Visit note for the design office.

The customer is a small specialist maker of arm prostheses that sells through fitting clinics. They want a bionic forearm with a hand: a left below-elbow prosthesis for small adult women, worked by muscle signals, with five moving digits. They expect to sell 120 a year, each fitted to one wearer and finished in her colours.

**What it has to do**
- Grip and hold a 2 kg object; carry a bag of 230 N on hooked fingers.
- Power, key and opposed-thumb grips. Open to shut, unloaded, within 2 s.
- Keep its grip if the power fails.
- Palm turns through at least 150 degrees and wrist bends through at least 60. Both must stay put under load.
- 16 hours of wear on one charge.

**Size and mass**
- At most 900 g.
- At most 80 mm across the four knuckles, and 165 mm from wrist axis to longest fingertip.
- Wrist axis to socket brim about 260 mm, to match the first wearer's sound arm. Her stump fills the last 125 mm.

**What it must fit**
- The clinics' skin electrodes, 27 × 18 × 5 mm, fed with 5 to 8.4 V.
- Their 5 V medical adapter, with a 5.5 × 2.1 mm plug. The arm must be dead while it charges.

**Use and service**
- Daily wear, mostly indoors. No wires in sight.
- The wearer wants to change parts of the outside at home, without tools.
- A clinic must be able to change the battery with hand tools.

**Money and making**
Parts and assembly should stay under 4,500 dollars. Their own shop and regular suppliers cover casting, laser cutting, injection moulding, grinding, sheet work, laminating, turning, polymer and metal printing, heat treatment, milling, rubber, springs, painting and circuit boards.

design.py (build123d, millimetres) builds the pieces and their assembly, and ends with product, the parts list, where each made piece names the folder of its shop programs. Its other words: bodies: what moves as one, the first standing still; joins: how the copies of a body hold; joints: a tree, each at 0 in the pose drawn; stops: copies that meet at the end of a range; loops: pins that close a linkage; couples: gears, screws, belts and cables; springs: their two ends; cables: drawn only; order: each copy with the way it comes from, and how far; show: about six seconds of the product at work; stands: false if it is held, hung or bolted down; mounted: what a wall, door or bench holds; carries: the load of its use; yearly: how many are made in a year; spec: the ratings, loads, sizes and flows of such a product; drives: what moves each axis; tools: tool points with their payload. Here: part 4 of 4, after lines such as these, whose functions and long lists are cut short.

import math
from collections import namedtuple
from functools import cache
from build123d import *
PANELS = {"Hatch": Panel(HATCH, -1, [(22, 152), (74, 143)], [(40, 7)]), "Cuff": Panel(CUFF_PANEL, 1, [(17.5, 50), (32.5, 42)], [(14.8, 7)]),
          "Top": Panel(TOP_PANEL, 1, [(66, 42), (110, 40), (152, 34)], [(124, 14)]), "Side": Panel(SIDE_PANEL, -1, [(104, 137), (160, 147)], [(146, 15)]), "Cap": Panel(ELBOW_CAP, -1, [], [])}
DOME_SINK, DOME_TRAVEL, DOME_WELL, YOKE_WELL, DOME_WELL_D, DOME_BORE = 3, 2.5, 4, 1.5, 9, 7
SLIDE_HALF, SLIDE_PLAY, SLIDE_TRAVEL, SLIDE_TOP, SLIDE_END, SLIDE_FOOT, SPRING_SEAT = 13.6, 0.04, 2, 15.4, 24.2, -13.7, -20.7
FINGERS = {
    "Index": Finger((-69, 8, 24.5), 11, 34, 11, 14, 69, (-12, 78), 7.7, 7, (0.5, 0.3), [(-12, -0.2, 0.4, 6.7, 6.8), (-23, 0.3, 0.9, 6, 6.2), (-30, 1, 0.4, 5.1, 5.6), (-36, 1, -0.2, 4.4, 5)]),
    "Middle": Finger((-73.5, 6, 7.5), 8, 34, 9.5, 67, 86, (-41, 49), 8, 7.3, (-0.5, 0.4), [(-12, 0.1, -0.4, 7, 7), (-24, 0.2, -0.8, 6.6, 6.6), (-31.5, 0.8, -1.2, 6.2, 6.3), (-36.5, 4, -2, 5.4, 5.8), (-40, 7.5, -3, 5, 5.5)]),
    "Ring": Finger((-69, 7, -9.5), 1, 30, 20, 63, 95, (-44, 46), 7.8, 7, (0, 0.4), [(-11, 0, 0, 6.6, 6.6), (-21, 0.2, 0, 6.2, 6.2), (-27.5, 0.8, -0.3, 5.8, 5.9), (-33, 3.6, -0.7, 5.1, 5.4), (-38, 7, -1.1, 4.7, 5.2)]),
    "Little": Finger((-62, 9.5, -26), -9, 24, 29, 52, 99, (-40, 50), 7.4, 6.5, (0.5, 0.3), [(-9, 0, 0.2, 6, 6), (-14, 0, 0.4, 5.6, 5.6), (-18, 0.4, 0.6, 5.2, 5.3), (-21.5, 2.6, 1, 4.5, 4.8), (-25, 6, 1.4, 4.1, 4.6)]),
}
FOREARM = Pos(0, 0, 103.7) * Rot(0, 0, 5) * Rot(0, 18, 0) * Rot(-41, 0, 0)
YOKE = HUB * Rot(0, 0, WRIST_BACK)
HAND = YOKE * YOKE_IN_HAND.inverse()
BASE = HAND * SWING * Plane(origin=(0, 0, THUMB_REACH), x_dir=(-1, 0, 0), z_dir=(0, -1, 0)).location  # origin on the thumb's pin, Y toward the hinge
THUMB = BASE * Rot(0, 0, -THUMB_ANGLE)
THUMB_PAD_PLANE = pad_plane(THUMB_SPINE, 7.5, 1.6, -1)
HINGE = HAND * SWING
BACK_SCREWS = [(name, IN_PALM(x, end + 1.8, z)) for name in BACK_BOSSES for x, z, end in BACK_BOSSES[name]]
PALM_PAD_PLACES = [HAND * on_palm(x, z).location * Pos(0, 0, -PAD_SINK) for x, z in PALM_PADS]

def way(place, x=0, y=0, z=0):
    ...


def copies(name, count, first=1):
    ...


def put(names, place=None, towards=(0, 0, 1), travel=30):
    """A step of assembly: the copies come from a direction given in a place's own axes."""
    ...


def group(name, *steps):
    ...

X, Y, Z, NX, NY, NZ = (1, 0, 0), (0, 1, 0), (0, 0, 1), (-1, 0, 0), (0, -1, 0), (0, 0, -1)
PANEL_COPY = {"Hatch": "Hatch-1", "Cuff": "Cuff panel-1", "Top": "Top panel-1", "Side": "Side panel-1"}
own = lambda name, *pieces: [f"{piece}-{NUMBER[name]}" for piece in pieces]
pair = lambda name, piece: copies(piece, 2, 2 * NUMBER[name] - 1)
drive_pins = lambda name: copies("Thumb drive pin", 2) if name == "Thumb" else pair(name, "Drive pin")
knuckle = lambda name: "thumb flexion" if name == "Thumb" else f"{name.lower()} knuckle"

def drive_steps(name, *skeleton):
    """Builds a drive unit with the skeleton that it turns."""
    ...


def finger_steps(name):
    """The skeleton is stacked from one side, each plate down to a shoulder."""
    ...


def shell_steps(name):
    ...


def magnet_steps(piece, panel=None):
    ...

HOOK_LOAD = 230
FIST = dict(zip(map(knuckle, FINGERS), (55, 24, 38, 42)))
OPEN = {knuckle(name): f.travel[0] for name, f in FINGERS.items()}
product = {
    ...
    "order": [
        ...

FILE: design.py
        *(step for name, copy in PANEL_COPY.items() for step in (
            group(f"{name.lower()} cover", put(copy), *magnet_steps("Panel magnet", name)), put(f"@{name.lower()} cover", FOREARM, (0, 0, PANELS[name].side), 50))),
        group("hand", put("Palm chassis-1"), {"put": ["Hinge anchor-1"], "path": [[v * step for v in way(HINGE, *to)] for to, step in ((NX, 5.2), (Y, 20))]},
              put(copies("Yoke insert", 4), YOKE, X, 25), put(copies("Palm insert", 3), HAND, Y, 20),
              *(step for name in FINGERS for step in finger_steps(name)),
              put("Knuckle shell-1", HAND, NY, 50), group("back", put("Back shell-1"), put("Grip button-1", HAND, NY, 10)), put("@back", HAND, NY, 50),
              put(copies("Back screw", len(BACK_SCREWS)), HAND, Y, 35),
              put("Hand board-1", HAND, Y, 30), put(copies("Hand board screw", 2), HAND, Y, 30),
              *(step for name in FINGERS for step in shell_steps(name)),
              put("Wrist yoke-1", YOKE, X, 40), put(copies("Yoke screw", 4), YOKE, X, 45)),
        put("@hand", YOKE, NX, 50),
        group("dome", put("Wrist axle-1"), put("Dome button-1", YOKE, NZ, 15), put("Dome spring-1", YOKE, Z, 45)), put("@dome", YOKE, NZ, 60),
        group("cap", put("Lock cap-1"), put([*copies("Lock pin", 2), "Wrist stop pin-1"], YOKE, NZ, 10)), put("@cap", YOKE, Z, 40), put("Cap screw-1", YOKE, Z, 40),
        group("thumb", *drive_steps("Thumb", put("Thumb base-1"), put(own("Thumb", "Worm wheel"), BASE, NY, 14), put(drive_pins("Thumb"), BASE, Z, 12)),
              put("Thumb body-1", THUMB, Y, 45), put(pair("Thumb", "Foot screw"), THUMB, Y, 25), put("Thumb cover-1", THUMB, NY, 25),
              put("Thumb screw-1", THUMB, Y, 25), put("Thumb pad-1", THUMB * THUMB_PAD_PLANE.location, Z, 10)),
        put("@thumb", HINGE, (0, 1, 1), 50), put(["Swing hinge-1", "Swing hinge shaft-1"], HINGE, X, 40),
        group("palm", put("Palm shell-1"), *(put(f"Palm pad-{k + 1}", place, Z, 8) for k, place in enumerate(PALM_PAD_PLACES))), put("@palm", HAND, Y, 60),
        put(copies("Palm screw", 3), HAND, Y, 30), put("Heel screw-1", HAND, NZ, 15),
    ],
    "show": [
        {"move": {**OPEN, "thumb flexion": -30}, "seconds": 0.8},
        {"move": {"wrist release": DOME_TRAVEL, "turn release": SLIDE_TRAVEL}, "seconds": 0.3},
        {"move": {"wrist flexion": 40, "wrist turn": -67.5, "thumb swing": 80}, "seconds": 1.2},
        {"move": {"wrist release": 0, "turn release": 0}, "seconds": 0.3},
        {"move": {**FIST, knuckle("Index"): 36, knuckle("Middle"): 12, "thumb flexion": -10}, "seconds": 1.4},
        {"move": {**OPEN, "thumb swing": 0, "thumb flexion": -30}, "seconds": 1.4},
        {"move": {**FIST, "thumb flexion": 17}, "seconds": 1.4},
    ],
    # a bag in the hook grip: its handle lies across the bent end segments, and pulls square to them
    "carries": [{"on": [f"{name} fingertip-1" for name in FINGERS], "newtons": HOOK_LOAD, "way": way(HAND, *NX)}],
    "stands": False,
    "mounted": ["Socket-1"],  # it is worn: the socket grips the stump above the elbow's bony points
    "spec": {"grams": 800, "volts": 7.4, "run_hours": 16,
             "loads": [{"joint": knuckle(name), "newton_metres": HOOK_LOAD / len(FINGERS) * f.bone / 1000} for name, f in FINGERS.items()]},  # the handle in the crook of the middle joints
}
